**Hand-over after the customer visit: 2U storage shelf**

The customer runs hosting racks and is out of disk space. They want a rackmount storage server of the plain kind: a shelf with 24 drives and no processor, which their existing servers reach by cable. They would take about 2,000 a year.

**Drives:** 2.5-inch SAS to SFF-8201, 69.85 x 100.45 x 15 mm, 220 g and up to 9 W each. They buy these themselves.

**Rack:** 19-inch to EIA-310, two units (88.9 mm) high, with 450 mm clear between the posts. Their rail kit stays in the rack. On each side it has a channel 15.2 mm high, centred 19 mm above the shelf's underside, with a lug that ends the inward travel. The right side, seen from the rear, also has a catch to hold the shelf drawn out. The shelf brings its own half. The front screws must not carry the weight.

**Limits:** 600 mm deep over everything that sticks out, because of the rear door. No more than 15 kg without drives, as one person lifts it in.

**Connections:** three host cables with SFF-8644 plugs, and two mains feeds of 100 to 240 V. They start with one set of data electronics and want to add a second later in the same shelf.

**Service:** drives, power supplies and fans are changed while the shelf runs and stays in the rack. Drives and supplies come out without tools; a screwdriver is acceptable for the rest. Losing one supply or one fan must not stop the shelf.

**Surroundings:** cold aisle up to 35 °C. It must pass Class A radio emission.

**Cost:** 950 euros at the factory gate, without drives.

**Our side:** we are a sheet-metal and assembly shop. We have no welding bay, and a dedicated tool must pay for itself within a year.

## Design

**Twenty-four drives and a full back wall**

The rack fixes the outside, so I start with what fits. With 1.21 mm sheet, the inside is 433 mm wide and 85.6 mm high. Drives lying flat need about 17.2 mm of height each with a tray, so five rows would take 86.0 mm and only four fit. Five columns of about 79 mm then give 20 drives. Standing on edge, 24 drives at 17.2 mm pitch take 413 mm. They go upright, in three banks of eight with 1.6 mm extra between banks for a partition.

The rear is tighter. It needs two supplies, two fan modules and a data slot. The supplies I can buy are 78.5 x 40 mm and 220 mm long. A 60 mm fan module is 90 mm wide with its screws, and the data slot is 130 mm. With the supplies side by side that makes 157 + 180 + 130 = 467 mm, which is too wide. End to end, they would reach 575 mm behind the drive cage's front before any handle, and about 614 mm with one, and the inner supply couldn't be reached. So they are stacked, with a shelf between them. The row shrinks to 389 mm and leaves room for walls.

**Power**

The load is 24 x 9 W for drives, 12 W for the data chip and 2 x 14 W for fans: 256 W, or 21 A at 12 V. With converter losses and the supplies' own fans I allow 340 W from the mains. Each supply gives 549 W, so either carries the shelf alone. Both plug by card edge into a distribution board 3.2 mm thick. Six pairs of leads take the current to the backplane, 3.6 A in each. Together the supplies can drive 2 x 549 / 12 = 92 A into one shorted lead, enough to set it alight, and the other five leads feed it from the far end. So each 12 V lead has a 7 A fuse at both ends, on the boards; with one lead cut off, the others carry 4.3 A. The fans' thin leads are fed from the backplane alone and have a 3 A fuse each there. Steel tabs in the bay walls stop a supply at its seat. They sit off its mid-height, so a supply pushed in upside down stops 25 mm proud.

**Drives that come out live**

Each drive is screwed into a tray that slides between guides in the cage floor and roof. The screws pull the tray's rails onto the drive, so a loaded tray is 77.85 mm high in a 78.7 mm cage and lies on the floor. The roof's guides are therefore 2.2 mm high, against 1.21 mm on the floor, and still overlap the tray by more than 1 mm.

A lever on the tray's front seats the plug. Its heel drops into a slot in the cage floor, at most 8.7 mm from the hinge, while the finger works about 68 mm away: nearly 8 to 1. Opened, its toe pushes on the cage's front edge and draws the drive out. A spring arm at the top catches in a slot in the roof.

**Data**

Twenty-four lanes need 96 signal contacts. A cable loom for that would be slow to build and would have to be unplugged inside the shelf. Instead, the data board's own edge plugs into the backplane with 2 x 84 contacts, which leaves 72 for ground, power and management. The board rides in a steel sled between two guides. A flat lever seats it: the claw hooks into the left guide at most 8.4 mm from the pivot, and the hand works 113 mm away, so an 80 N mating force needs about 6 N. One thumbscrew locks the lever. A second slot and socket sit 36 mm higher, behind a blank plate.

**Air that must not turn round**

Air enters through the tray fronts, passes the drives and the backplane's windows, and leaves at the rear. A fan wall behind the backplane would be cut in two by the data board, and the cover would have to come off to change a fan. So each fan is a rear module with two captive thumbscrews and a plug that mates blind. If half the fans' free flow of 190 m³/h survives the resistance, 256 W warms the air by 256 / (1.2 x 1005 x 0.0264) = 8 K.

A stopped fan is a hole through which the other fan draws warm air back. On each module a film flap on a wire frame falls shut over the grille. The wire's ends go straight into the carrier's lugs and are turned down afterwards. The data module's lever opens to 110 degrees beside the left flap. Up to 104 it stays clear; after that it can reach 5 mm into the film's free corner, below the wire, and the film bends aside. Foam gaskets, 3.2 mm squeezed to 2.2 mm, close the slots above and below the drive cage.

**Rails**

With drives the shelf weighs (12.3 + 5.3) x 9.81 = 173 N. Each side wall carries a channel 18 mm high, with 15.58 mm inside for the rack's 15.2 mm member. Home in the rack, six M4 screws share the weight at about 29 N each; drawn out, the rear ones carry more. The front ears only locate. The flanges' tips flare by 10 degrees to find the rack's member. A spring pawl above the right rail snaps behind the rack's catch.

**Two thousand shelves, forty-eight thousand trays**

The cost aim and the missing welding bay settle the chassis. It is galvanised sheet, punched on the turret and folded, then riveted, screwed and staked. It needs no paint; only the two ears are powder coated. Tapped collars and clinch nuts provide threads in thin sheet. Flat pieces with tabs, the rails and the ears are laser cut. The mass limit rules out 2 mm sheet: tub and cover weigh about 4.8 kg at 1.21 mm, and 2 mm would add 3.1 kg and bring the shelf to 15.4 kg.

Trays are different. A folded steel tray with six bends would put 288,000 bends a year on our brakes. At 48,000 pieces I expect moulds to pay back, so trays and levers are PC-ABS and the light pipes are clear PC. A plastic tray doesn't screen, so each carries a shield of 0.3 mm spring steel from a progressive die, with fingers that earth the drive to the cage. Payback within a year isn't shown for any of these tools yet; each must be priced against the work it saves before it is ordered.

Supplies, fans, connectors, fuses, gaskets and fasteners are bought.

**Order of assembly**

Supply cage, guides and fan bays go into the tub, then the rear frame closes them off, and all is screwed and riveted. The drive cage is staked, given its gaskets and backplane, lowered in and riveted. Harnesses, front brackets, ears, rails and pawl follow, then the cover. The blank is screwed on; data module, trays, supplies and fan modules slide in last.

**Against the brief**

- 24 drives of 15 mm: met.
- Two units high: 88.0 mm as drawn, of 88.9 mm. I estimate 88.3 mm with the gaskets' push, still to be measured.
- Rack holes: met, 465.1 mm apart across the ears and 76.2 mm in height.
- 450 mm opening: 449.6 mm over the rails as drawn, only 0.2 mm a side. Folding tolerances can use that up, and a bent post will rub. So the rails' 7 mm flanges must be made shallower before release, as far as the rack's member allows, and the width measured on the first shelves.
- Rail kit: its sizes are met; sliding, the catch and the load when drawn out are to be tested, the load after working it out from the catch's place in the rack.
- Depth, at most 600 mm: met, 524.8 mm from supply handles to ear lips, and at most 555 mm with the flaps blown out level. That leaves 114 mm behind the rear face for plugs and cable bends, to be checked with the customer's cables.
- Mass: met, 12.3 kg without drives against 15 kg.
- Three host ports, two mains inlets for 100 to 240 V, room for a second data module: met.
- Changing parts live: loaded trays and supplies come out without tools, though a new drive is fixed in its tray with four screws; fans have two thumbscrews. To be tested under power. The tray lever has to be pulled on from 40 to 70 degrees to free the drive fully.
- Loss of a supply: met by rating, 549 W for a load of 256 W; the changeover is to be tested.
- Loss of a fan: both modules have a flap against warm air drawn back. At half its free flow, one fan lets the air warm by 15 K. Whether one fan cools the shelf is to be tested; if not, it takes stronger fans.
- 35 °C aisle: to be tested. I estimate 80 to 90 °C at the data chip. Its limit must be had from the maker; if that is lower, the heat sink has to grow.
- Class A emission: to be tested. Neighbouring tray shields don't touch each other, which is the likeliest leak. Should it show, the shields need side fingers to bridge the gap.
- Cost: not costed, so the 950 euros are open until parts and tools are quoted. Unpainted sheet, moulded trays and the card edge instead of a loom serve it.

Other weak spots: the flaps hang open if the shelf is stood on its rear face. The data chip's confidential contact map is missing. It must be obtained, the tracks laid out from it and the boards fully checked, before any are ordered; the model has no tracks.

design.py (build123d, millimetres) builds the pieces and their assembly, and ends with product, the parts list, where each made piece names the folder of its shop programs. Its other words: bodies: what moves as one, the first standing still; joins: how the copies of a body hold; joints: a tree, each at 0 in the pose drawn; stops: copies that meet at the end of a range; cables: drawn only; order: each copy with the way it comes from, and how far; show: about six seconds of the product at work; limbs: a latch, tab or flap that bends as part of its piece; carries: the load of its use; yearly: how many are made in a year; spec: the ratings, loads, sizes and flows of such a product. Part 1 of 3:

FILE: design.py
"""2U rack enclosure for 24 hot-swap 2.5-inch SAS drives. The rear face lies on y = 0, the drives load from +y."""
import math
from itertools import zip_longest

from build123d import *


SIDES = (-1, 1)
X, Y, Z = Vector(1, 0, 0), Vector(0, 1, 0), Vector(0, 0, 1)
UP = (Align.CENTER, Align.CENTER, Align.MIN)
DOWN = (Align.CENTER, Align.CENTER, Align.MAX)

# Sheet and its forms
T, R = 1.21, 1  # 18 gauge, inside bend radius
H = T / 2
RELIEF, RELIEF_PAST = 1.3, 0.8
CLEAR_M3, CLEAR_M4, SINK_D, COLLAR_H = 3.4, 4.5, 5.2, 1.2
RIVET_HEAD, RIVET_CONE = 6, 120  # ISO 15980
CLINCH_D, FERRULE_D, FERRULE_GRIP = 4.2, 5.5, 0.04
BRIDGE_L, BRIDGE_W = 30, 4.2
LEDGE_W, LEDGE_L, STOP_W = 20, 6, 8
TAB_W, STAKE_H = 6, 0.8

# Chassis
WIDTH, HEIGHT, DEPTH = 438, 88, 476
MID = HEIGHT / 2
OUTER = WIDTH / 2 - T
INNER = OUTER - T
RIM = HEIGHT - T - R
LIP_Z, SKIRT_Z = 82.3, 76
POST_X, FRAME_X = -196, -113.6
POST_LUGS = (19, 69)
LOW_SCREW_Z = 5.3

# Rack ears to EIA-310, and rails
RACK_WIDTH, RACK_HOLES_X, RACK_HOLES_Z = 482.6, 465.1, 76.2
EAR_T, EAR_R, EAR_LEG, EAR_LEG_Z = 1.9, 1.6, 36, 30  # leg
EAR_LIP, EAR_LIP_W = 10, 40  # to start the shelf out of its rack
RAIL_Z, RAIL_H, RAIL_OUT, RAIL_STOP = 19, 18, 7, 11  # 449.6 over the rails, for the rack's opening of 450
RAIL_TIP, RAIL_FLARE = 8, 10  # length and angle of the flanges' flared tips
RAIL_END, RAIL_SCREW_Y = 430, (60, 190, 320)
PAWL_T, PAWL_R, PAWL_W, PAWL_L, PAWL_NOSE, PAWL_SET = 0.76, 3.1, 10, 54, 18, 6.6
PAWL_ROOT, PAWL_SCREW_Y, PAWL_SWING = 46, 54, 4
PAWL_Z = RAIL_Z + (RAIL_H + PAWL_W) / 2 + 0.1  # the rail's flange keeps it from turning

# Power supplies
SUPPLY_X, SUPPLY_W, SUPPLY_H, SUPPLY_Z = -153.8, 78.5, 40, (2.5, 44)
SUPPLY_L = 220
SUPPLY_BAY, SUPPLY_ROOF = SUPPLY_W / 2 + 0.4, SUPPLY_Z[1] + SUPPLY_H + 0.4
SUPPLY_FAN_X, SUPPLY_FAN_PITCH, INLET_X, INLET_Z = -19.2, 32, 15.8, 18.7
HANDLE_OUT = 36
LAMP_X, LAMP_Z = 31.9, (19.7, 26.2, 32.7)
LATCH_X, LATCH_Z, LATCH_W, LATCH_T, GRIP_X, GRIP_END = 37.8, 9.5, 10, 0.8, 27.8, -19
LATCH_ROOT, LATCH_BARB, LATCH_SWING = 40, 8, 3.5
TONGUE_W, TONGUE_L, TONGUE_Z, CARD_T = 64, 9, 8.5, 1.57  # card edge of 2 x 25 at 2.54
KEY_Y, KEY_Z, SHELF_Z, SHELF_TABS = SUPPLY_L - 25, 26, SUPPLY_Z[1] - H, (24, 110, 200)
POWER_Y, POWER_T, POWER_W = SUPPLY_L + 12, 3.2, 108
POWER_OUTLET, POWER_SIGNALS = (32, -13), (32, 24)  # headers
POWER_EARTH, EARTH_STUD, STUD_D, RING_T, RING_L = (-34, -1), (SUPPLY_X - 34, 295), 4, 0.8, 12  # bonds the supplies' earth to the tub
AUX_X, AUX_Z = -103.3, (18.8, 32.2)
AUX_CLIP, CLIP_Z = Pos(-84, POWER_Y, T), 4.5  # holds the jacks' leads clear of the supply cage

# Expander slots
SLOT_X, SLOT_W, SLOT_Z, SLOT_H, SLOT_PITCH = 55.3, 130, 10.6, 26.6, 36
SLOT_END, SLOT_LIP_Z, TRACK_W, TRACK_TOP = 324, 35.2, SLOT_W + 1, 33.8  # the sled's nose floats in the track and follows its socket
LEDGE_Y, VENT_Y, VENT_W, VENT_Z = range(30, 300, 52), (56, 108), 26, (16, 29.5)
SLED_END, SLED_NOSE, NOSE_LEAD = 303, 318, 3
FACE_WING = 12
LID_END, LID_POST = 200, 15
LOCK_X, LOCK_Z = 54.4, 42
SLED_Z, SLED_TOP, SLED_W = 11, 33.2, SLOT_W - 0.6
CARD_Z, CARD_W, CARD_START = SLED_Z + 4, 122, 2
CARD_TOP = CARD_Z + CARD_T
PORT_X, PORT, PORT_L, PORT_OUT, PORT_PLAY = [7 + k * 17.2 for k in (-1, 0, 1)], 12, 38, 2.5, 0.4
JACK_X, JACK_AXIS = (39, 51), 2.5
CARD_LAMP_X, CARD_LAMP_Z = (-50.6, -43.6), 20.9
ROUND_KNOCKOUT, NETWORK_KNOCKOUT, DIMPLES = (-47.1, 24.8), (-30.5, 24.4), [(-47.1, 16), (45, 16)]
KNOCKOUT_D, KNOCKOUT_W, KNOCKOUT_H, KNOCKOUT_R, KNOCKOUT_SLOT = 5.2, 16.8, 11.4, 0.3, (5, 1.3)
KNOCKOUT_STEP = 0.5  # the knockouts' outlines are stepped and not sheared, for the slot and the lamp holes close by
DIMPLE_D, DIMPLE_DEPTH = 2.5, 0.75
PIVOT_X, PIVOT_Y, LEVER_SWING, CLAW_Y = -58.3, 6.2, 60, 5
LEVER_Z = SLED_TOP + 0.2
CHIP_Y, CHIP, CHIP_H, PAD_T, PAD_SQUEEZE = 170, 27, 2.5, 1, 0.3
SINK_W, SINK_L, SINK_BASE, SINK_H, SINK_FINS, FIN_PITCH = 100, 50, 3, 11.5, 23, 4.4
SINK_PIN = (6 * FIN_PITCH, 18)
FINGERS, FINGER_L, EDGE_SOCKET_H, CARD_LEAD = 84, 8, 11, 1.3  # card edge of 2 x 84 at 1.0

# Fan modules
FAN_X, FAN_Z = [SLOT_X + s * 114.2 for s in SIDES], 42.8
FAN, FAN_L, FAN_PITCH, FAN_HOLE = 60, 38, 50, 4.3
GRILLE_PITCH, GRILLE_HOLE = 6, 4.75
THUMB_X, THUMB_Z, THUMB_TURNS = 39, 51, 7
CARRIER_Z, CARRIER_TOP, CARRIER_ARM, ARM_TOP, CARRIER_LUG = 11, 78.3, 32.4, 22.8, 33.2
PLUG_X, PLUG_Z, PLUG_Y, PLUG_CUT, SOCKET_Y = 22, 17.5, 50, 6.6, 62
FLAP_Y, FLAP_Z, FLAP_HOLE, FLAP_SHUT, FLAP_OPEN = -5.2, 74.4, 1.3, -2, 197
FILM, FILM_T, EYE_L, EYE_W = 63.4, 0.25, 3.2, 1
WIRE_D, WIRE_R, WIRE_LEG, WIRE_KNEE, WIRE_FOOT, WIRE_DROP, WIRE_HOOK = 0.8, 1.6, 30.9, 7, 20.3, 40.6, (34.5, 4.5)
STITCHES = ((4.6, 17.1), (8, 15, 23.5))  # where the wire passes through the film: from the middle of its foot, and up its slanted leg
CRANK, CRANK_L = WIRE_D + FILM_T + 0.05, 2.4  # the wire is cranked at each stitch and the film stays flat

# Drive cage and trays; drives to SFF-8201, sockets to SFF-8680
DRIVE_T, DRIVE_W, DRIVE_L, DRIVE_HOLES, DRIVE_HOLE_X = 15, 69.85, 100.45, (14, 90.6), -4.5
DRIVE_PLUG_X, DRIVE_PLUG_Z, DRIVE_SOCKET_H = -4, 4.8, 8.45
BAY_PITCH, BANK, BANK_GAP = 17.2, 8, 1.6
BAY_X = [-196 + k * BAY_PITCH + k // BANK * BANK_GAP for k in range(3 * BANK)]
TRAY_W, TRAY_FRONT, TRAY_BEZEL, TRAY_END, RAIL_EDGE = 16.9, 3, -25, -130, 4
TRAY_IN, TRAY_TAPER, TRAY_NOSE = 35.15, 2, 10  # takes the widest drive, 70.1
TRAY_OUT = TRAY_IN + 4
CAGE = TRAY_OUT + 0.2  # half the clear height
GUIDE_W, GUIDE_H = {-1: BRIDGE_W, 1: 4}, {-1: T, 1: 2.2}  # floor and roof; the roof's guides reach rails that are screwed tight to the narrowest drive
FOOT_D, FOOT_H = 7, MID - CAGE - 2 * T
GASKET_Y, GASKET_W, GASKET_T = DEPTH - 125.5, 4, 3.2  # narrow, and beside the riveted feet, so that floor and cover stay flat
DRIVE_END = TRAY_BEZEL - 3.5 - DRIVE_L
PARTING, WEB, DRAFT = 1, 2, 0.5
PIPE, PIPE_X, PIPE_Z, PIPE_END = 1.6, 2, TRAY_IN + 2, TRAY_END - 0.5
HOOKS, HOOK_T, HOOK_L, HOOK_BARB = ((-103, 1), (-28, -1)), 1.1, 8, 0.75  # each hook's place and the way that its barb points
HINGE_Y, HINGE_Z, HANDLE_X, HANDLE_W = -2, 7.5 - CAGE, -0.3, 6
HANDLE_SWING, HANDLE_STOP = 40, 70  # the toe meets the cage; the heel meets the tray's rib
HEEL_BACK, HEEL_END, LOCK_SLOT = -8, -CAGE - 1.8, 8.5
CATCH_Y, CATCH_ROOT, CATCH_TOP, CATCH_SWING = -3, -19, CAGE + 1.6, 7
PIN_SHOULDER, PIN_SHOULDER_L = 3.6, HANDLE_W - HANDLE_X + 0.2
SHIELD_T, SHIELD_R, SHIELD_EDGE, FINGER_W = 0.3, 1.8, 8.3, 3.6
SHIELD_VENT, SHIELD_VENTS = 4.4, [(5.2, z) for z in (-26.8, -21.6, -5.2, 0, 5.2, 21.6, 26.8)]
PEG_X, PEG_Y, PEG_Z, PEG_D, PEG_HEAD = PARTING + SHIELD_R, -19.5, 14, 2.4, 4
GUIDE_X = [x + RAIL_EDGE + 0.25 + BRIDGE_W / 2 for x in (BAY_X[0] - BAY_PITCH, *BAY_X)]
PARTITION_X = [(BAY_X[k - 1] + BAY_X[k]) / 2 for k in (BANK, 2 * BANK)]
PARTITION_TABS = (-42, -68, -115)
BACK_Y, BACK_T, BACK_W, BACK_H = DEPTH + TRAY_END - 2.5, 2.4, 428, 82
BACK_TAB_X, BACK_TAB_W, BACK_TAB_Z = [BAY_X[k] - dx for k, dx in ((0, 3.5), (5, 3.5), (12, 6.5), (18, 6.5), (23, 3.5))], 9, 27
BACK_PROP_X = [BAY_X[k] - 3.5 for k in (13, 16)]  # plain tabs that back the expander sockets
CARD_END = BACK_Y - BACK_T - 3.5
WINDOW_W, WINDOW_X, LOW_ROW = 6.5, DRIVE_PLUG_X + BAY_PITCH / 2, -29
SHUT_WINDOWS = (2, 3, 5, 7, 8, 11)  # room for the power inlet, the line driver, the controller and a screw
POWER_INLET, STATUS_HEADER, AUX_HEADER, *FAN_HEADERS = [(BAY_X[k] + DRIVE_PLUG_X + dx, LOW_ROW) for k, dx in ((3, -6), (1, 0), (6, 0), (9, 0), (21, 0))]
PANEL_HEADER = (-209.7, 18)

# Front indicator
PANEL_X, PANEL_Y, PANEL_W, PANEL_H, PANEL_T = -209.7, DEPTH - 6, 9.4, 64, 1.6
PANEL_LAMPS, PANEL_BUTTON, PANEL_PLUG, MUTE_STROKE = (1, 7, 13, 19), -8, -18, 0.25


def at(normal, points):
    """Places on a face, their z along its normal."""
    return [Plane(p, x_dir=Y if normal.X else X, z_dir=normal).location for p in points]


def rear(points, y=T):
    return at(-Y, [(x, y, z) for x, z in points])


def wall(side, x, points):
    return at(X * side, [(side * x, y, z) for y, z in points])


def floor(points):
    return at(-Z, [(x, y, T) for x, y in points])


def moved(by, places):
    return [by * p for p in places]


def raised(places, by):
    return [p * Pos(Z=by) for p in places]


# Fasteners: each place lies on the face where two pieces meet, z toward the head
SUPPLY_SCREWS = {-1: rear([(-204.5, 7)]), 1: rear([(-106.2, 66), (-106.2, THUMB_Z), (AUX_X, LOW_SCREW_Z)])}
GUIDE_SCREW_Z = (16, 69)
GUIDE_SCREWS = {s: rear([(SLOT_X + s * 72.3, z) for z in GUIDE_SCREW_Z]) for s in SIDES}
BAY_SCREWS = rear([(s * 22, LOW_SCREW_Z) for s in SIDES])
FRAME_SCREWS = SUPPLY_SCREWS[1] + GUIDE_SCREWS[-1] + GUIDE_SCREWS[1] + [Pos(x) * p for x in FAN_X for p in BAY_SCREWS]
LIP_SCREWS = rear([(-106.2, 75.5), (210.3, 80.8)], 0)  # the right one is a spare
SKIRT_SCREWS = [p for s in SIDES for p in wall(s, OUTER, [(y, 81) for y in (50, 245, 436)])]
EAR_SCREWS = {s: wall(s, OUTER, [(DEPTH - 24, MID + k * 16) for k in SIDES]) for s in SIDES}
RAIL_SCREWS = [p for s in SIDES for p in wall(s, OUTER, [(y, RAIL_Z) for y in RAIL_SCREW_Y])]
PAWL_SCREWS = wall(1, OUTER, [(PAWL_SCREW_Y, PAWL_Z)])
CORNER_RIVETS = {s: wall(s, INNER, [(11, z) for z in (34, 68)]) for s in SIDES}
SUPPLY_RIVETS = {s: floor([(SUPPLY_X + s * (SUPPLY_BAY + 8.5), y) for y in (35, 120, 205)]) for s in SIDES}
GUIDE_RIVETS = {s: floor([(SLOT_X + s * (TRACK_W / 2 + 8.5), y) for y in (100, 205, 310)]) for s in SIDES}
BAY_RIVETS = floor([(-22, 80), (-2, 80)])
CAGE_RIVETS = {k: [p for s in SIDES for p in wall(s, INNER, [(DEPTH - y, MID + k * 25) for y in (56, 112)])] for k in SIDES}
INNER_RIVETS = [p for s in SIDES for p in CORNER_RIVETS[s] + SUPPLY_RIVETS[s] + GUIDE_RIVETS[s]] + [Pos(x) * p for x in FAN_X for p in BAY_RIVETS]
FOOT_RIVETS = floor([(GUIDE_X[k], DEPTH - 116.5) for k in (11, 19)])  # keep the expander guides level with their sockets
TUB_RIVETS = INNER_RIVETS + CAGE_RIVETS[-1] + CAGE_RIVETS[1] + FOOT_RIVETS
SLOT_NUTS = rear([(SLOT_X + LOCK_X, LOCK_Z + k * SLOT_PITCH) for k in (0, 1)], 0)
THUMB_PLACES = rear([(s * THUMB_X, THUMB_Z) for s in SIDES], 0)
FRAME_NUTS = [Pos(x) * p for x in FAN_X for p in THUMB_PLACES] + SLOT_NUTS
FAN_RIVETS = rear([(a * FAN_PITCH / 2, FAN_Z + b * FAN_PITCH / 2) for a in SIDES for b in SIDES], 0)
AUX_JACKS = rear([(AUX_X, z) for z in AUX_Z], 2 * T)
POWER_HOLES = [(s * 48, k * 30) for s in SIDES for k in SIDES]
POWER_SCREWS = {s: at(Y, [(SUPPLY_X + x, POWER_Y, MID + z) for x, z in POWER_HOLES if x * s > 0]) for s in SIDES}
BACK_HOLES = [(x, k * 31.5) for k in SIDES for x in BACK_TAB_X]
BACK_SCREWS = {k: rear([(x, MID + z) for x, z in BACK_HOLES if z * k > 0], BACK_Y) for k in SIDES}
LID_HOLES, NOSE_HOLES = ([(s * 55, y) for s in SIDES for y in ys] for ys in ((25, CHIP_Y), (SLED_END - 7,)))
CARD_HOLES = LID_HOLES + NOSE_HOLES
LID_SCREWS = at(Z, [(x, y, CARD_TOP + LID_POST) for x, y in LID_HOLES])
SINK_PINS = [(s * SINK_PIN[0], s * SINK_PIN[1]) for s in SIDES]
PANEL_HOLES = [(0, s * 27) for s in SIDES]
DRIVE_SCREWS = [p for s in SIDES for p in at(Z * s, [(DRIVE_HOLE_X, DRIVE_END + y, s * TRAY_OUT) for y in DRIVE_HOLES])]

# Forms: bridges stand on the sheet's face, ledges start from its middle plane
SUPPLY_BRIDGES = [Pos(SUPPLY_X + s * 25, y, T) * Rot(Z=90) for s in SIDES for y in (30, 110, 190)]
CAGE_BRIDGES = {k: [Plane((x, DEPTH - y, MID + k * CAGE), Y, -Z * k).location for x in GUIDE_X for y in (20, 93)] for k in SIDES}


def ledges_at(centre, half, side, ys, rows):
    """Ledges that point into a bay; each row is its height and the way that its opening lies."""
    return [Plane((centre + side * (half + H), y, z), Y * -side * way, X * -side).location for y in ys for z, way in rows]


def stops_at(centre, half, side, y, zs):
    """Upright tabs that point into a bay and end a module's travel at y."""
    return [Plane((centre + side * (half + H), y + H, z), Z * -side, X * -side).location for z in zs]


SUPPLY_KEYS = {s: stops_at(SUPPLY_X, SUPPLY_BAY, s, KEY_Y, [z + KEY_Z for z in SUPPLY_Z]) for s in SIDES}  # a supply that is upside down stays 25 proud
SLOT_ROWS = [(z + k * SLOT_PITCH, way) for k in (0, 1) for z, way in ((SLOT_Z - H, 1), (TRACK_TOP + H, -1))]
GUIDE_LEDGES = {s: ledges_at(SLOT_X, TRACK_W / 2, s, LEDGE_Y, SLOT_ROWS) for s in SIDES}
GUIDE_STOPS = {s: stops_at(SLOT_X, TRACK_W / 2, s, SLED_NOSE, [(SLED_Z + SLED_TOP) / 2 + k * SLOT_PITCH for k in (0, 1)]) for s in SIDES}


# Features

def block(xs, ys, zs, mode=Mode.ADD):
    with Locations(tuple(sum(span) / 2 for span in (xs, ys, zs))):
        Box(*[abs(b - a) for a, b in (xs, ys, zs)], mode=mode)


def about(middle, size):
    return middle - size / 2, middle + size / 2


def section(axis, place):
    """The plane across an axis; its coordinates are (y, z), (x, z) or (x, y)."""
    return {"x": Plane.YZ.offset(place), "y": Plane.XZ.offset(-place), "z": Plane.XY.offset(place)}[axis]


def sweep_along(axis, face, start, end, mode=Mode.ADD, taper=0):
    extrude(section(axis, start) * face, abs(end - start), dir={"x": X, "y": Y, "z": Z}[axis] * (end - start), taper=taper, mode=mode)


def outline(points):
    """A face through the points; a third number rounds that corner."""
    with BuildSketch(mode=Mode.PRIVATE) as sketch:
        with BuildLine():
            Polyline([p[:2] for p in points], close=True)
        make_face()
        for p in points:
            if p[2:]:
                fillet(sketch.vertices().sort_by_distance(p[:2])[0], p[2])
    return sketch.sketch


def mirrored(half):
    return half + [(-p[0], *p[1:]) for p in reversed(half)]


def prism(axis, points, start, end, mode=Mode.ADD, taper=0):
    sweep_along(axis, outline(points), start, end, mode, taper)


def turned(points):
    """Revolves (radius, z) points about z."""
    revolve(Plane.XZ * outline(points), Axis.Z)


def bent(axis, points, start, end, t=T, r=R):
    """Sheet folded along a line in its middle plane."""
    with BuildSketch(mode=Mode.PRIVATE) as strip:
        with BuildLine():
            FilletPolyline(*points, radius=r + t / 2)
        trace(line_width=t)
    sweep_along(axis, strip.sketch, start, end)


def flange(axis, corner, parent, path, start, end, t=T, r=R):
    """A flange with its reliefs; the sheet that it leaves lies toward parent from the corner."""
    c, back = Vector(corner), Vector(parent)
    reach, across = t / 2 + r + RELIEF_PAST, back.cross(Z) * (t / 2 + 0.01)
    notch = [c + back * reach + across, c + back * reach - across, c - back * t * 3 - across, c - back * t * 3 + across]
    prism(axis, [(p.X, p.Y) for p in notch], start - RELIEF, end + RELIEF, Mode.SUBTRACT)
    bent(axis, [c + back * (reach + 1), c, *path], start, end, t, r)


def trim(place, points):
    """Cuts the end of a slanted strip to an outline in its own plane; the end points to -y."""
    box = outline(points).bounding_box()
    (x0, y0, _), (x1, y1, _) = box.min, box.max
    scrap = outline([(x0 - 1, y1), (x0 - 1, y0 - 2), (x1 + 1, y0 - 2), (x1 + 1, y1)]) - outline(points)
    extrude(place * scrap, T, both=True, mode=Mode.SUBTRACT)


def holes(places, d, depth=2 * T + 2):
    with Locations(*places):
        Cylinder(d / 2, depth, mode=Mode.SUBTRACT)


def countersinks(places, head=SINK_D, cone=90):
    holes(places, CLEAR_M3)
    with Locations(*raised(places, T)):
        Cone(CLEAR_M3 / 2, head / 2, (head - CLEAR_M3) / 2 / math.tan(math.radians(cone / 2)), align=DOWN, mode=Mode.SUBTRACT)


def feet(places):
    """Embosses that reach down to these places, each with a rivet hole."""
    for sink, mode in ((0, Mode.ADD), (T, Mode.SUBTRACT)):
        with Locations(*raised(places, -sink)):
            Cone(FOOT_D / 2 + FOOT_H, FOOT_D / 2, FOOT_H, align=DOWN, mode=mode)
    holes(places, CLEAR_M3)


def collars(places, thread):
    with Locations(*raised(places, -T)):
        Cylinder((thread + T) / 2, COLLAR_H, align=DOWN)
    holes(places, thread, 2 * (T + COLLAR_H))


def bridges(places, wide=BRIDGE_W, high=T):
    top = mirrored([(BRIDGE_L / 2, 0), (BRIDGE_L / 2 - high, high)])
    with BuildPart(mode=Mode.PRIVATE) as strap:
        prism("y", top + [(x, z - T) for x, z in reversed(top)], *about(0, wide))
    with Locations(*places):
        Box(BRIDGE_L, wide, T, align=DOWN, mode=Mode.SUBTRACT)
        add(strap.part)


def lances(places, wide):
    with Locations(*[p * Pos(Y=LEDGE_L / 2) for p in places]):
        Box(wide, LEDGE_L, T, mode=Mode.SUBTRACT)
    with Locations(*raised(places, -H)):
        Box(wide, T, LEDGE_L + H, align=UP)


def staked_plate(half, span, tabs, staked):
    """Upright about x = 0; its tabs pass through the sheets at both its edges and are staked."""
    head = (T + 0.8, TAB_W + 1)
    tail = 0 if staked else STAKE_H * head[0] * head[1] / (TAB_W * T)
    with BuildPart() as plate:
        block(about(0, T), span, (-half, half))
        with Locations(*[(0, y, 0) for y in tabs]):
            Box(T, TAB_W, 2 * (half + T + tail))
        if staked:
            with Locations(*[(0, y, s * (half + T + STAKE_H / 2)) for y in tabs for s in SIDES]):
                Box(*head, STAKE_H)
    return plate.part

def funnel(place, wide, high, lead):
    """The lead-in round a socket's mouth."""
    with BuildSketch(mode=Mode.PRIVATE) as mouth:
        Rectangle(wide + 2 * lead, high + 2 * lead)
    extrude(place * mouth.sketch, -lead, taper=45, mode=Mode.SUBTRACT)


def cross_recess(top, span, depth):
    with Locations(Pos(Z=top), Pos(Z=top) * Rot(Z=90)):
        Box(span, span / 4, depth, align=DOWN, mode=Mode.SUBTRACT)

# Chassis

def make_tub():
    with BuildPart() as tub:
        bent("y", mirrored([(OUTER - H, RIM), (OUTER - H, H)]), T, DEPTH)
        countersinks(TUB_RIVETS, RIVET_HEAD, RIVET_CONE)
        collars(SKIRT_SCREWS, 3)
        collars(RAIL_SCREWS + PAWL_SCREWS, 4)
        holes(raised(EAR_SCREWS[-1] + EAR_SCREWS[1], -H), CLEAR_M4)
        holes(floor([EARTH_STUD]), STUD_D)
        bridges(SUPPLY_BRIDGES)
    return tub.part


def make_cover():
    edge, top = WIDTH / 2, HEIGHT - H
    lip = [(-edge, RIM), (-edge, SKIRT_Z, 3), (-198, SKIRT_Z, 2), (-198, SUPPLY_ROOF), (FRAME_X, SUPPLY_ROOF), (FRAME_X, 71.5, 2), (-98, 71.5, 2),
           (-98, LIP_Z), (94, LIP_Z), (94, SUPPLY_ROOF), (126, SUPPLY_ROOF), (126, LIP_Z), (205.5, LIP_Z), (205.5, SKIRT_Z, 2), (edge, SKIRT_Z, 3), (edge, RIM)]
    with BuildPart() as cover:
        bent("x", [(5, top), (-H, top), (-H, SUPPLY_ROOF)], *about(0, 2 * (INNER - R)))
        block(about(0, WIDTH), (-T, R), (RIM, HEIGHT), Mode.INTERSECT)
        bent("y", mirrored([(edge - H, SKIRT_Z), (edge - H, top)]), R, DEPTH)
        prism("y", lip, -T, 0)
        for s in SIDES:
            block((s * (INNER - R), s * edge), (-T, R + RELIEF_PAST), (RIM - 1, HEIGHT), Mode.SUBTRACT)
            block((s * OUTER, s * edge), (0.3, 3), (SKIRT_Z, RIM - 1))
        countersinks(LIP_SCREWS + SKIRT_SCREWS)
    return cover.part


def corner_flange(side):
    flange("z", (side * (INNER - H), H), (-side, 0), [(side * (INNER - H), 18)], 3, SKIRT_Z)
    holes(CORNER_RIVETS[side], CLEAR_M3)


def make_rear_frame():
    with BuildPart() as frame:
        block((FRAME_X, INNER), (0, T), (0, RIM))
        corner_flange(1)
        block(about(AUX_X, 14), (0, T), (9.7, 39.8), Mode.SUBTRACT)
        for x in FAN_X:
            block(about(x, 2 * CARRIER_LUG), (0, T), (CARRIER_Z - 0.8, 73.5), Mode.SUBTRACT)
        for rise in (0, SLOT_PITCH):
            z, lip = SLOT_Z + rise, SLOT_LIP_Z + H + rise
            block(about(SLOT_X, SLOT_W), (0, T), (z, z + SLOT_H), Mode.SUBTRACT)
            flange("x", (H, lip), (0, 1), [(9, lip)], SLOT_X + PIVOT_X + 8, SLOT_X + SLOT_W / 2 - RELIEF)  # stiffens the bar that takes the lock screw
        countersinks(FRAME_SCREWS)
        collars(LIP_SCREWS, 3)
        holes(FRAME_NUTS, CLINCH_D)
    return frame.part


def make_corner_post():
    with BuildPart() as post:
        block((-INNER, POST_X), (0, T), (0, RIM))
        for z in POST_LUGS:
            block((POST_X, POST_X + 1.6), (0, T), about(z, 6))
        corner_flange(-1)
        countersinks(SUPPLY_SCREWS[-1])
    return post.part


def supply_wall(side):
    x, top = SUPPLY_X + side * (SUPPLY_BAY + H), SUPPLY_ROOF + H
    out = 20 if side > 0 else 15.5
    with BuildPart() as piece:
        block(about(x, T), (T + 3, POWER_Y - 3), (T + 0.3, 82))
        flange("y", (x, T + H), (0, 1), [(x + side * 14, T + H)], 24, SUPPLY_L - 4)
        bent("y", [(x, 80), (x, top), (x - side * 8, top)], 6, SUPPLY_L - 4)
        flange("z", (x, T + H), (0, 1), [(x + side * out, T + H)], T + 0.3, 71 if side > 0 else 82)
        flange("z", (x, POWER_Y - H), (0, -1), [(x + side * 14, POWER_Y - H)], 7, 82)
        if side > 0:
            for z in SUPPLY_Z:  # for the latches' barbs
                block(about(x, T), (LATCH_BARB - 0.5, LATCH_BARB + 9), about(z + LATCH_Z, LATCH_W + 1.6), Mode.SUBTRACT)
            block((FAN_X[0] - THUMB_X - 3.5, x + out), (T, 2 * T), about(THUMB_Z, 8), Mode.SUBTRACT)
            holes(AUX_JACKS, 6.2)
        collars(SUPPLY_SCREWS[side] + POWER_SCREWS[side], 3)
        holes(SUPPLY_RIVETS[side], CLEAR_M3)
        with Locations(*[(x, y, SHELF_Z) for y in SHELF_TABS]):
            Box(T, TAB_W + 0.2, T + 0.15, mode=Mode.SUBTRACT)
        lances(SUPPLY_KEYS[side], STOP_W)
    return piece.part


def make_left_supply_wall():
    return supply_wall(-1)


def make_right_supply_wall():
    return supply_wall(1)


def make_supply_shelf(staked=True):
    """Carries the upper supply from the mouth of its bay on."""
    return staked_plate(SUPPLY_BAY, (0.5, SUPPLY_L - 4), SHELF_TABS, staked)


def expander_guide(side):
    x = SLOT_X + side * (TRACK_W / 2 + H)
    with BuildPart() as guide:
        block(about(x, T), (T, SLOT_END), (T + 3, RIM))
        flange("y", (x, T + H), (0, 1), [(x + side * 13.5, T + H)], 90, SLOT_END)
        for z in GUIDE_SCREW_Z:
            flange("z", (x, T + H), (0, 1), [(x + side * 12, T + H)], *about(z, 12))
        for rise in (0, SLOT_PITCH):
            for y in VENT_Y:  # in line with the sled's vents, beside the fans' inlets
                block(about(x, T), about(y, VENT_W), [rise + z for z in VENT_Z], Mode.SUBTRACT)
            if side < 0:  # for the lever's claw
                block(about(x, T), (CLAW_Y, CLAW_Y + 10), about(rise + LEVER_Z + H, 3), Mode.SUBTRACT)
        collars(GUIDE_SCREWS[side], 3)
        holes(GUIDE_RIVETS[side], CLEAR_M3)
        lances(GUIDE_LEDGES[side], LEDGE_W)
        lances(GUIDE_STOPS[side], STOP_W)
    return guide.part


def make_left_guide():
    return expander_guide(-1)


def make_right_guide():
    return expander_guide(1)


def make_fan_bay():
    z, side, leg = CARRIER_Z - 0.1 - H, CARRIER_ARM + 0.7 + H, 72
    with BuildPart() as bay:
        bent("x", [(T + H, T + 0.3), (T + H, z), (SOCKET_Y - 2, z)], *about(0, 60))
        bent("y", mirrored([(side, 20), (side, z)]), 8, PLUG_Y)
        bent("x", [(PLUG_Y, z), (leg, z), (leg, T + H), (leg + 14, T + H)], -30, 6)
        bent("x", [(PLUG_Y, z), (SOCKET_Y + H, z), (SOCKET_Y + H, 25)], *about(PLUG_X, 16))
        block(about(PLUG_X, PLUG_CUT), (SOCKET_Y, SOCKET_Y + T), about(PLUG_Z, PLUG_CUT), Mode.SUBTRACT)
        collars(BAY_SCREWS, 3)
        holes(BAY_RIVETS, CLEAR_M3)
    return bay.part


def make_blank_plate():
    left, right, low = SLOT_X - SLOT_W / 2 - 1.6, SLOT_X + SLOT_W / 2 + 0.8, SLOT_Z + SLOT_PITCH - 0.1
    tab = SLOT_X - SLOT_W / 2 + 0.2 + H
    with BuildPart() as blank:
        prism("y", [(left, low, 1.5), (right, low, 1.5), (right, 82.8, 2), (99, 82.8, 2), (99, 76), (left, 76, 2)], -T, 0)
        flange("z", (tab, -H), (1, 0), [(tab, 6)], 56, 65)
        countersinks(SLOT_NUTS[1:])
    return blank.part


def make_rack_ear():
    """The right ear, about the middle of its back; the left one is the same, turned over."""
    edge, leg = RACK_WIDTH / 2, OUTER + EAR_T / 2
    upper = [(WIDTH / 2 + 0.3, MID), (edge, MID, 2), (edge, 33.6, 0.8), (edge - 4, 33.6, 1), (edge - 4, 27.6, 1), (edge, 27.6, 0.8)]
    with BuildPart() as ear:
        prism("y", upper + [(p[0], -p[1], *p[2:]) for p in reversed(upper)], 0, EAR_T)
        flange("z", (leg, EAR_T / 2), (1, 0), [(leg, -EAR_LEG)], -EAR_LEG_Z + 6, EAR_LEG_Z - 6, EAR_T, EAR_R)
        flange("z", (edge - EAR_T / 2, EAR_T / 2), (-1, 0), [(edge - EAR_T / 2, EAR_LIP)], *about(0, EAR_LIP_W), EAR_T, EAR_R)
        with BuildSketch(Plane.XZ):
            with Locations(*[(RACK_HOLES_X / 2, s * RACK_HOLES_Z / 2) for s in SIDES]):
                SlotOverall(11, 7.4)
        extrude(amount=-EAR_T, mode=Mode.SUBTRACT)
        holes(moved(Pos(EAR_T / 2, -DEPTH, -MID), EAR_SCREWS[1]), CLEAR_M4)
    return ear.part


def make_rail():
    """Chassis member of a friction rail, its web on x = 0. Its flared tips lead onto the rack's member, a channel 15.2 high that stays in the rack and carries the shelf."""
    lip, neck = RAIL_H / 2 - H, T + R + 0.3
    with BuildPart() as rail:
        bent("y", [(RAIL_OUT, -lip), (H, -lip), (H, lip), (RAIL_OUT, lip)], RAIL_STOP + 3, RAIL_END)
        bent("z", [(H, RAIL_STOP + 5), (H, RAIL_STOP + H), (RAIL_OUT, RAIL_STOP + H)], *about(0, RAIL_H - 6))  # ends the shelf's travel at a lug of the rack's member
        for s in SIDES:
            flare = Pos(0, RAIL_TIP, s * lip) * Rot(X=-s * RAIL_FLARE)
            bent("x", [(RAIL_STOP + 5, s * lip), (RAIL_TIP, s * lip), tuple((flare * Pos(Y=-RAIL_TIP - 1)).position)[1:]], neck, RAIL_OUT)
            trim(flare, [(neck, -1), (RAIL_OUT - 2.6, -RAIL_TIP, 1.2), (RAIL_OUT, -RAIL_TIP, 1.2), (RAIL_OUT, -1)])
        holes(at(X, [(0, y, 0) for y in RAIL_SCREW_Y]), CLEAR_M4)
    return rail.part


def make_rail_pawl():
    """Its blade springs out behind a catch of the rack's kit and holds the shelf drawn out; a finger presses it free."""
    x, half = PAWL_T / 2, PAWL_W / 2
    blade = Pos(x, PAWL_ROOT) * Rot(Z=PAWL_SET) * Rot(Y=90)
    with BuildPart() as pawl:
        bent("z", [(x, PAWL_SCREW_Y + 12), (x, PAWL_ROOT), tuple((blade * Pos(Y=-PAWL_L - 1)).position)[:2]], -half, half, PAWL_T, PAWL_R)
        trim(blade, mirrored([(half, PAWL_NOSE + 10 - PAWL_L), (1.2, PAWL_NOSE - PAWL_L), (0.8, -PAWL_L, 0.6)]))
        holes(at(X, [(x, PAWL_SCREW_Y, 0)]), CLEAR_M4)
    return pawl.part


# Drive cage

def cage_plate(k):
    z, side = MID + k * (CAGE + H), INNER - H
    with BuildPart() as plate:
        block(about(0, 2 * (INNER - 3)), (BACK_Y + 3, DEPTH), about(z, T))
        bent("y", mirrored([(side, MID + k * 19), (side, z)]), DEPTH - 122, DEPTH - 46)
        for x in BACK_TAB_X + BACK_PROP_X:
            bent("x", [(BACK_Y + 5, z), (BACK_Y + H, z), (BACK_Y + H, MID + k * BACK_TAB_Z)], *about(x, BACK_TAB_W))
        with Locations(*[(x + HANDLE_X - HANDLE_W / 2, DEPTH + CATCH_Y - LOCK_SLOT / 2, z) for x in BAY_X]):
            Box(HANDLE_W + 2, LOCK_SLOT, T, mode=Mode.SUBTRACT)  # takes the lever's heel below and its catch above
        with Locations(*[(x, DEPTH + y, z) for x in PARTITION_X for y in PARTITION_TABS]):
            Box(T + 0.15, TAB_W + 0.2, T, mode=Mode.SUBTRACT)
        bridges(CAGE_BRIDGES[k], GUIDE_W[k], GUIDE_H[k])
        collars(BACK_SCREWS[k], 3)
        holes(CAGE_RIVETS[k], CLEAR_M3)
        if k < 0:
            feet(FOOT_RIVETS)
    return plate.part


def make_cage_floor():
    return cage_plate(-1)


def make_cage_roof():
    return cage_plate(1)


def make_partition(staked=True):
    return staked_plate(CAGE, (-122, -4), PARTITION_TABS, staked)


def board(points, thickness, screws, windows=()):
    with BuildPart() as piece:
        prism("z", points, 0, thickness)
        with Locations(*screws):
            Cylinder(1.6, thickness, align=UP, mode=Mode.SUBTRACT)
        with BuildSketch():
            for x, y, wide, high in windows:
                with Locations((x, y)):
                    RectangleRounded(wide, high, 1.5)
        if windows:
            extrude(amount=thickness, mode=Mode.SUBTRACT)
    return piece.part


def rounded(wide, high, r):
    return mirrored([(wide / 2, -high / 2, r), (wide / 2, high / 2, r)])


def make_backplane():
    """Its top faces the rear; the drive sockets stand on its underside."""
    windows = []
    for k, x in enumerate(x + WINDOW_X for x in BAY_X[:-1]):
        if abs(x - SLOT_X) < FINGERS / 2 + 9:
            windows.append((x, 21, WINDOW_W, 15))
        else:
            windows += [(x, 16, WINDOW_W, 25)] + [(x, LOW_ROW, WINDOW_W, 11)] * (k not in SHUT_WINDOWS)
    return board(rounded(BACK_W, BACK_H, 2), BACK_T, BACK_HOLES, windows)


def make_power_board():
    windows = [(x, z - MID + 26, 14, 18) for x in (-30, -10, 10) for z in SUPPLY_Z]
    with BuildPart() as piece:
        add(board(rounded(POWER_W, 80, 2), POWER_T, POWER_HOLES, windows))
        holes([Pos(POWER_EARTH)], 1.75, 2 * POWER_T)  # for the earth lead
    return piece.part


def make_indicator_board():
    with BuildPart() as piece:
        prism("z", rounded(PANEL_W, PANEL_H, 1), 0, PANEL_T)
        holes([Pos(p) for p in PANEL_HOLES], 3.2, 2 * PANEL_T)
    return piece.part


def front_bracket(side, last_bay):
    """Takes an ear's screws and shuts the strip beside the last tray."""
    x, y = side * (INNER - H), DEPTH - H
    with BuildPart() as bracket:
        bent("z", [(x, DEPTH - 32), (x, y), (last_bay + side * (TRAY_W / 2 + 0.3), y)], *about(MID, 74))
        if side < 0:
            holes(rear([(PANEL_X, MID + z) for z in PANEL_LAMPS], y), 3.2)
            holes(rear([(PANEL_X, MID + z) for z in [PANEL_BUTTON] + [p[1] for p in PANEL_HOLES]], y), CLINCH_D)
        collars(raised(EAR_SCREWS[side], -T), 4)
    return bracket.part


def make_indicator_bracket():
    return front_bracket(-1, BAY_X[0])


def make_end_bracket():
    return front_bracket(1, BAY_X[-1])

# Drive tray, about the middle of its bay's mouth

def make_tray(staked=True):
    left, right, back = -TRAY_W / 2, TRAY_W / 2, TRAY_BEZEL + 2.4
    ends = [(TRAY_END, TRAY_IN), (TRAY_END, TRAY_OUT - 1), (TRAY_END + 2.5, TRAY_OUT)]
    frame = [(TRAY_BEZEL, TRAY_IN), *ends, (back, TRAY_OUT)]
    tip, root = (Vector(HINGE_Y, HINGE_Z) + Vector(HEEL_BACK - HINGE_Y, z - HINGE_Z).rotate(Axis.Z, -HANDLE_STOP) for z in (HEEL_END + 2.5, HEEL_END))
    with BuildPart() as tray:
        prism("x", frame + [(y, -z) for y, z in reversed(frame)], PARTING, left, taper=DRAFT)
        block((0, WEB), (TRAY_BEZEL + 0.5, TRAY_FRONT), (-TRAY_OUT, TRAY_OUT))
        block((0, WEB), (0, TRAY_FRONT), about(0, 2 * (CAGE + T)))  # stops against the cage
        prism("x", [(tip.X, tip.Y), (root.X, root.Y), (back - 1, root.Y), (back - 1, root.Y + 3), (tip.X, root.Y + 3)], 0, HANDLE_X - HANDLE_W, taper=DRAFT)  # stops the open lever
        for s in SIDES:
            prism("x", [(y, s * z) for y, z in [(TRAY_FRONT, TRAY_IN), *ends, (TRAY_FRONT, TRAY_OUT)]], PARTING, RAIL_EDGE, taper=DRAFT)
            block((PIPE_X, RAIL_EDGE), (TRAY_END, TRAY_FRONT), about(s * PIPE_Z, PIPE + 0.3), Mode.SUBTRACT)
            core = about(s * PIPE_Z, 1.8)
            prism("x", [(-97, core[0], 0.5), (-43, core[0], 0.5), (-43, core[1], 0.5), (-97, core[1], 0.5)], left, -1, Mode.SUBTRACT, DRAFT)
            low, high = about(s * PIPE_Z, PIPE + 0.4)
            for y, way in HOOKS:  # a window for the hook, and a wider one for its barb
                for reach, floor_x in ((HOOK_T / 2 + 0.2, PIPE_X + 0.1), (2, PIPE_X - HOOK_L + 0.2)):
                    prism("x", [(y - 1.5 * way, low), (y + reach * way, low), (y + reach * way, high), (y - 1.5 * way, high)], left, floor_x, Mode.SUBTRACT, DRAFT)
        for edge, way in ((left, 1), (RAIL_EDGE, -1)):  # the nose finds its lane
            prism("z", [(edge, TRAY_END), (edge + way * TRAY_TAPER, TRAY_END), (edge, TRAY_END + TRAY_NOSE)], -CAGE, CAGE, Mode.SUBTRACT)
        with Locations(*at(X, [(PEG_X, PEG_Y, s * PEG_Z) for s in SIDES])):  # heat-staked over the shield
            Cylinder(PEG_HEAD / 2, PEG_X - WEB, align=DOWN)
            Cylinder(PEG_D / 2, SHIELD_T + STAKE_H * (1 if staked else (PEG_HEAD / PEG_D) ** 2), align=UP)
            if staked:
                with Locations((0, 0, SHIELD_T)):
                    Cylinder(PEG_HEAD / 2, STAKE_H, align=UP)
        with BuildSketch(section("x", PARTING)):
            with Locations(*[(TRAY_FRONT - 7, -22.5 + 9.3 * k) for k in range(7)]):
                Rectangle(14, 1.6)  # louvres of the air inlet
            with Locations((HINGE_Y, HINGE_Z)):
                Circle(3.2)
        extrude(amount=right - PARTING, taper=DRAFT)
        holes(at(X, [(0, HINGE_Y, HINGE_Z)]), 3, TRAY_W)
        holes(raised(DRIVE_SCREWS, -2), CLEAR_M3, 4.1)
        with Locations(*DRIVE_SCREWS):
            Cone(CLEAR_M3 / 2, SINK_D / 2, (SINK_D - CLEAR_M3) / 2, align=DOWN, mode=Mode.SUBTRACT)
    return tray.part


def make_tray_shield():
    """Shuts the bay against radio noise. Two fingers press on the cage's guides and one on the drive, so that it is earthed before its plug mates."""
    t, r, edge = SHIELD_T, SHIELD_R, SHIELD_EDGE
    y, tab, neck = TRAY_BEZEL - t / 2, PEG_X + t / 2, edge - FINGER_W
    with BuildPart() as shield:
        prism("y", [(-edge, -34.9), (neck - 1, -34.9), (neck - 1, -32), (edge, -32), (edge, 32), (neck - 1, 32), (neck - 1, 34.9), (-edge, 34.9)], *about(y, t))
        block((-edge, 1 - neck), about(y, t), (18, 32.5), Mode.SUBTRACT)
        bent("x", [(y, 16), (y, 19), (DRIVE_END + DRIVE_L + t / 2, 31)], -edge, -neck, t, r)
        for s in SIDES:
            crest = CAGE - GUIDE_H[s] - 0.01
            bent("x", [(y, s * 30), (y, s * 34.2), (-12, s * crest), (-9, s * (crest - 1.4))], neck, edge, t, r)
            block((tab, edge), about(y, t), about(s * PEG_Z, TAB_W + 2 * RELIEF), Mode.SUBTRACT)
            flange("z", (tab, y), (-1, 0), [(tab, PEG_Y + 3)], *about(s * PEG_Z, TAB_W), t, r)
        holes(at(X, [(tab, PEG_Y, s * PEG_Z) for s in SIDES]), PEG_D + 0.2)
        holes(rear(SHIELD_VENTS, y), SHIELD_VENT, 2 * t)
    return shield.part


def make_tray_lever():
    """Its heel draws the tray home, its toe throws it out, and the spring arm at its top carries the catch."""
    hinge, root, back = Vector(HINGE_Y, HINGE_Z), CATCH_ROOT, TRAY_BEZEL + 2.5
    toe = [hinge + Vector(-HINGE_Y, -drop).rotate(Axis.Z, HANDLE_SWING) for drop in (5, 8.6)]
    heel = [(HEEL_BACK, HINGE_Z - 3), (HEEL_BACK, HEEL_END), (CATCH_Y - 0.3, HEEL_END), (CATCH_Y - 0.3, HINGE_Z - 5)]
    arm = [(root, 30, 1.2), (root, 33.8, 1.2), (-6, 35.7), (8, 36), (8, 38), (CATCH_Y - 0.4, 38), (CATCH_Y - 0.4, CATCH_TOP), (-4.2, CATCH_TOP), (-9.5, 38), (back, 36)]
    body = [*heel, *[(p.X, p.Y) for p in toe], (6.5, HINGE_Z - 3.5), (4, HINGE_Z + 3), (4, 24, 3), (8, 28.5), (8, 31.7), (-4, 31.7), *arm, (back, 27.5), (-4, 24, 3), (-4, HINGE_Z + 8), (-7, HINGE_Z + 3)]
    with BuildPart() as lever:
        prism("x", body, HANDLE_X, HANDLE_X - HANDLE_W, taper=DRAFT)
        pocket = [(-2, HINGE_Z + 5, 1), (2, HINGE_Z + 5, 1), (2, 25), (5, 29.5, 0.5), (-10, 28.5), (-10, 27.3), (-2, 25.5)]
        prism("x", pocket, HANDLE_X - HANDLE_W, HANDLE_X - WEB, Mode.SUBTRACT, DRAFT)
        holes(at(X, [(0, HINGE_Y, HINGE_Z)]), PIN_SHOULDER + 0.2, TRAY_W)
    return lever.part


def make_light_pipe():
    with BuildPart() as pipe:
        block(about(0, PIPE), (PIPE_END, TRAY_FRONT), (0, PIPE))
        half = HOOK_T / 2
        hook = [(-half, 0), (-half, -HOOK_L - 2), (half - 0.2, -HOOK_L - 2), (half + HOOK_BARB, -HOOK_L), (half, -HOOK_L), (half, 0)]
        for y, way in HOOKS:
            prism("x", [(y + dy * way, z) for dy, z in hook], *about(0, PIPE))
    return pipe.part


# Fan module, about the fan's middle on the floor

def make_fan_carrier():
    ear, arm, lug = THUMB_X + 6, CARRIER_ARM - H, CARRIER_LUG - H
    half = [(CARRIER_ARM, CARRIER_Z), (CARRIER_ARM, ARM_TOP + RELIEF), (35.7, ARM_TOP + RELIEF), (35.7, THUMB_Z - 6), (ear, THUMB_Z - 6, 2), (ear, THUMB_Z + 6, 2),
            (35.7, THUMB_Z + 6), (35.7, 66), (CARRIER_LUG, 68.7), (CARRIER_LUG, CARRIER_TOP)]
    cells = [((i - 4.5) * GRILLE_PITCH, FAN_Z + (j - 4.5) * GRILLE_PITCH) for i in range(10) for j in range(10) if 1 < i < 8 or 1 < j < 8]
    with BuildPart() as carrier:
        prism("y", mirrored(half), -T, 0)
        flange("z", (-arm, -H), (1, 0), [(-arm, FAN_L + 2), (3 - arm, FAN_L + 9)], CARRIER_Z, ARM_TOP)  # its nose is turned in, as a lead-in
        flange("z", (arm, -H), (-1, 0), [(arm, PLUG_Y + H), (PLUG_X - 8, PLUG_Y + H)], CARRIER_Z, ARM_TOP)
        for s in SIDES:
            flange("z", (s * lug, -H), (-s, 0), [(s * lug, FLAP_Y - 2.6)], 70, CARRIER_TOP)
        holes(at(X, [(0, FLAP_Y, FLAP_Z)]), FLAP_HOLE, 2 * ear)
        with Locations(*rear(cells, -H)):
            Box(GRILLE_HOLE, GRILLE_HOLE, T, mode=Mode.SUBTRACT)
        block(about(PLUG_X, PLUG_CUT), (PLUG_Y, PLUG_Y + T), about(PLUG_Z, PLUG_CUT), Mode.SUBTRACT)
        holes(FAN_RIVETS, FAN_HOLE)
        holes(THUMB_PLACES, FERRULE_D)
    return carrier.part


def lacing(hooked=True):
    """The wire's corners from hook to hook, about its hinge line, and the eyes that it needs in the film. Its middle lies behind the film."""
    hook, tail = WIRE_HOOK
    tip = [(hook, 0), (hook, tail)] if hooked else [(hook + tail - WIRE_R * (2 - math.pi / 2), 0)]
    frame = [Vector(x, 0, -drop) for x, drop in ((0, WIRE_DROP), (WIRE_FOOT, WIRE_DROP), (WIRE_LEG, WIRE_KNEE), (WIRE_LEG, 0), *tip)]
    corners, eyes, depth = [], [], CRANK
    for start, end, stitches in zip_longest(frame[:-1], frame[1:], STITCHES, fillvalue=()):
        way = (end - start).normalized()
        for along in stitches:
            eyes.append(Plane(start + way * along, way, -Y))
            corners += [start + way * (along + s * CRANK_L / 2) + Y * y for s, y in zip(SIDES, (depth, CRANK - depth))]
            depth = CRANK - depth
        corners.append(end + Y * depth)
    return mirrored([tuple(corner) for corner in reversed(corners)]), eyes


def make_flap_wire(hooked=True):
    """Frame and hinge of the flap: its straight ends are sprung into the carrier's lugs, and then turned down."""
    corners, _ = lacing(hooked)
    with BuildPart() as frame:
        with BuildLine():
            FilletPolyline(*corners, radius=WIRE_R)
        with BuildSketch(Plane(corners[0], z_dir=Z if hooked else X)):
            Circle(WIRE_D / 2)
        sweep()
    return frame.part


def make_flap_film():
    _, eyes = lacing()
    with BuildPart() as film:
        block((0, FILM / 2), about(CRANK / 2, FILM_T), (-FILM, 0))
        with BuildSketch(*eyes):
            SlotOverall(EYE_L, EYE_W)
        extrude(amount=-CRANK, mode=Mode.SUBTRACT)
        mirror(about=Plane.YZ)
    return film.part


# Expander module, about the slot's middle on the floor

def make_sled():
    side, z, top, corner = SLED_W / 2 - H, SLED_Z + H, SLED_TOP - H, T + R + 0.4
    heel, low, high = SLED_END + RELIEF, SLED_Z + NOSE_LEAD, SLED_TOP - NOSE_LEAD
    nose = [(SLED_END, low), (heel, low), (heel, SLED_Z), (heel + 2, SLED_Z), (SLED_NOSE, low, 1), (SLED_NOSE, high, 1), (SLED_END, SLED_TOP)]
    with BuildPart() as sled:
        bent("y", mirrored([(side, SLED_TOP), (side, z)]), FACE_WING + 0.4, SLED_END)
        bent("x", [(FACE_WING + 2, z), (H, z), (H, SLED_TOP)], *about(0, SLED_W - 2 * corner))
        for s in SIDES:
            bent("z", [(s * (side - 5), H), (s * side, H), (s * side, FACE_WING)], SLED_Z + corner, SLED_TOP - corner)  # the face's wings fill the slot's ends
            prism("x", nose, *about(s * side, T))  # leads the sled onto each ledge
            for y in VENT_Y:
                block(about(s * side, T), about(y, VENT_W), VENT_Z, Mode.SUBTRACT)
        bent("y", [(-side, top - 5), (-side, top), (PIVOT_X + 6, top)], corner, FACE_WING)  # carries the lever
        holes([Pos(PIVOT_X, PIVOT_Y, SLED_TOP)], 3.1)
        holes([Pos(x, y, z) for x, y in CARD_HOLES], CLINCH_D)
        for x in PORT_X:
            block(about(x, PORT + 2 * PORT_PLAY), (0, T), about(CARD_TOP + PORT / 2, PORT + 2 * PORT_PLAY), Mode.SUBTRACT)
        holes(rear([(x, CARD_TOP + JACK_AXIS) for x in JACK_X]), 5.8)
        holes(rear([(x, CARD_LAMP_Z) for x in CARD_LAMP_X]), 2)
        for depth, mode in ((0, Mode.SUBTRACT), (T, Mode.ADD)):
            with Locations(*rear([ROUND_KNOCKOUT], depth)):
                Cone(KNOCKOUT_D / 2, KNOCKOUT_D / 2 + KNOCKOUT_STEP, KNOCKOUT_STEP, align=DOWN, mode=mode)
            with BuildSketch(*rear([NETWORK_KNOCKOUT], depth)):
                RectangleRounded(KNOCKOUT_W + 2 * KNOCKOUT_STEP, KNOCKOUT_H + 2 * KNOCKOUT_STEP, KNOCKOUT_R + KNOCKOUT_STEP)
            extrude(amount=-KNOCKOUT_STEP, taper=45, mode=mode)
        with BuildSketch(*rear([NETWORK_KNOCKOUT], 0)):
            SlotOverall(*KNOCKOUT_SLOT)
        extrude(amount=-2 * T, mode=Mode.SUBTRACT)
        with Locations(*rear(DIMPLES, 0)):
            Cone(0, DIMPLE_D / 2, DIMPLE_DEPTH, align=DOWN, mode=Mode.SUBTRACT)
    return sled.part


def make_sled_lid():
    """Roofs the heat sink, so that all air to the sled's vents passes its fins."""
    edge, notch, z = SLED_W / 2 - T - 0.3, PIVOT_X + 7, CARD_TOP + LID_POST
    with BuildPart() as lid:
        prism("z", [(notch, T + 0.4), (edge, T + 0.4), (edge, LID_END), (-edge, LID_END), (-edge, 14.5), (notch, 14.5)], z, z + T)
        countersinks(LID_SCREWS)
    return lid.part


def make_expander_lever():
    """The claw draws the module home; past full swing the rib's end bears on the frame and throws it out."""
    heel, end, z = PIVOT_X + PIVOT_Y * math.tan(math.radians(LEVER_SWING / 2)), SLED_W / 2 - 0.3, LEVER_Z + H
    hub, claw = PIVOT_X - 4.5, -TRACK_W / 2 - 2.4
    plan = [(hub, 1.8, 1.5), (end, 1.8), (end, 7), (PIVOT_X + 10, 7), (PIVOT_X + 4, 11, 2), (hub + 1, 11, 2), (claw, CLAW_Y + 2.6), (claw, CLAW_Y), (hub, CLAW_Y)]
    with BuildPart() as lever:
        prism("z", plan, LEVER_Z, LEVER_Z + T)
        bent("x", [(4, z), (-H, z), (-H, 39)], heel, end)
        prism("y", [(47.3, 38), (end, 38), (end, 46.2, 2), (47.3, 46.2, 2)], -T, 0)
        holes([Pos(PIVOT_X, PIVOT_Y, z)], 4.2)
        holes(rear([(LOCK_X, LOCK_Z)], 0), FERRULE_D)
    return lever.part


def make_expander_board():
    shoulder, tab = CARD_END - FINGER_L, FINGERS / 2 + 0.65
    with BuildPart() as card:
        prism("z", mirrored([(CARD_W / 2, CARD_START, 1), (CARD_W / 2, shoulder, 2), (tab, shoulder, 0.5), (tab, CARD_END - CARD_LEAD), (tab - CARD_LEAD, CARD_END)]), 0, CARD_T)
        holes([Pos(p) for p in CARD_HOLES + [(x, CHIP_Y + y) for x, y in SINK_PINS]], 3.2, 2 * CARD_T)
    return card.part


SINK_SECTION = mirrored([(SINK_W / 2, 0), (SINK_W / 2, SINK_BASE)] + [
    (k * FIN_PITCH + dx, z) for k in range(SINK_FINS // 2, -1, -1) if k * FIN_PITCH != SINK_PIN[0]
    for dx, z in ((0.75, SINK_BASE), (0.6, SINK_H), (-0.6, SINK_H), (-0.75, SINK_BASE))][:-2])


def make_heat_sink():
    with BuildPart() as sink:
        prism("y", SINK_SECTION, *about(0, SINK_L))
        holes([Pos(p) for p in SINK_PINS], 3.2, 2 * SINK_BASE)
    return sink.part


# Bought: fasteners

def make_flat_screw(length):
    with BuildPart() as screw:
        turned([(0, 0), (SINK_D / 2, 0), (1.5, 1.5 - SINK_D / 2), (1.5, 0.3 - length), (1.2, -length), (0, -length)])
        cross_recess(0, 2.8, 1)
    return screw.part


def make_pan_screw(d, length):
    head, high = {3: (5.6, 2.4), 4: (8, 3.1)}[d]
    with BuildPart() as screw:
        turned([(0, high), (head / 2, high, high * 0.55), (head / 2, 0), (d / 2, 0), (d / 2, 0.4 - length), (d / 2 - 0.4, -length), (0, -length)])
        cross_recess(high, d, high * 0.6)
    return screw.part


def make_rivet():
    with BuildPart() as rivet:
        turned([(0, 0), (RIVET_HEAD / 2, 0), (1.6, (1.6 - RIVET_HEAD / 2) / math.tan(math.radians(RIVET_CONE / 2))), (1.6, -2 * T), (2.3, -2 * T), (2.3, -2 * T - 1.6, 0.8), (0, -2 * T - 1.6)])
        holes([Pos()], 1.8, 1.6)
    return rivet.part
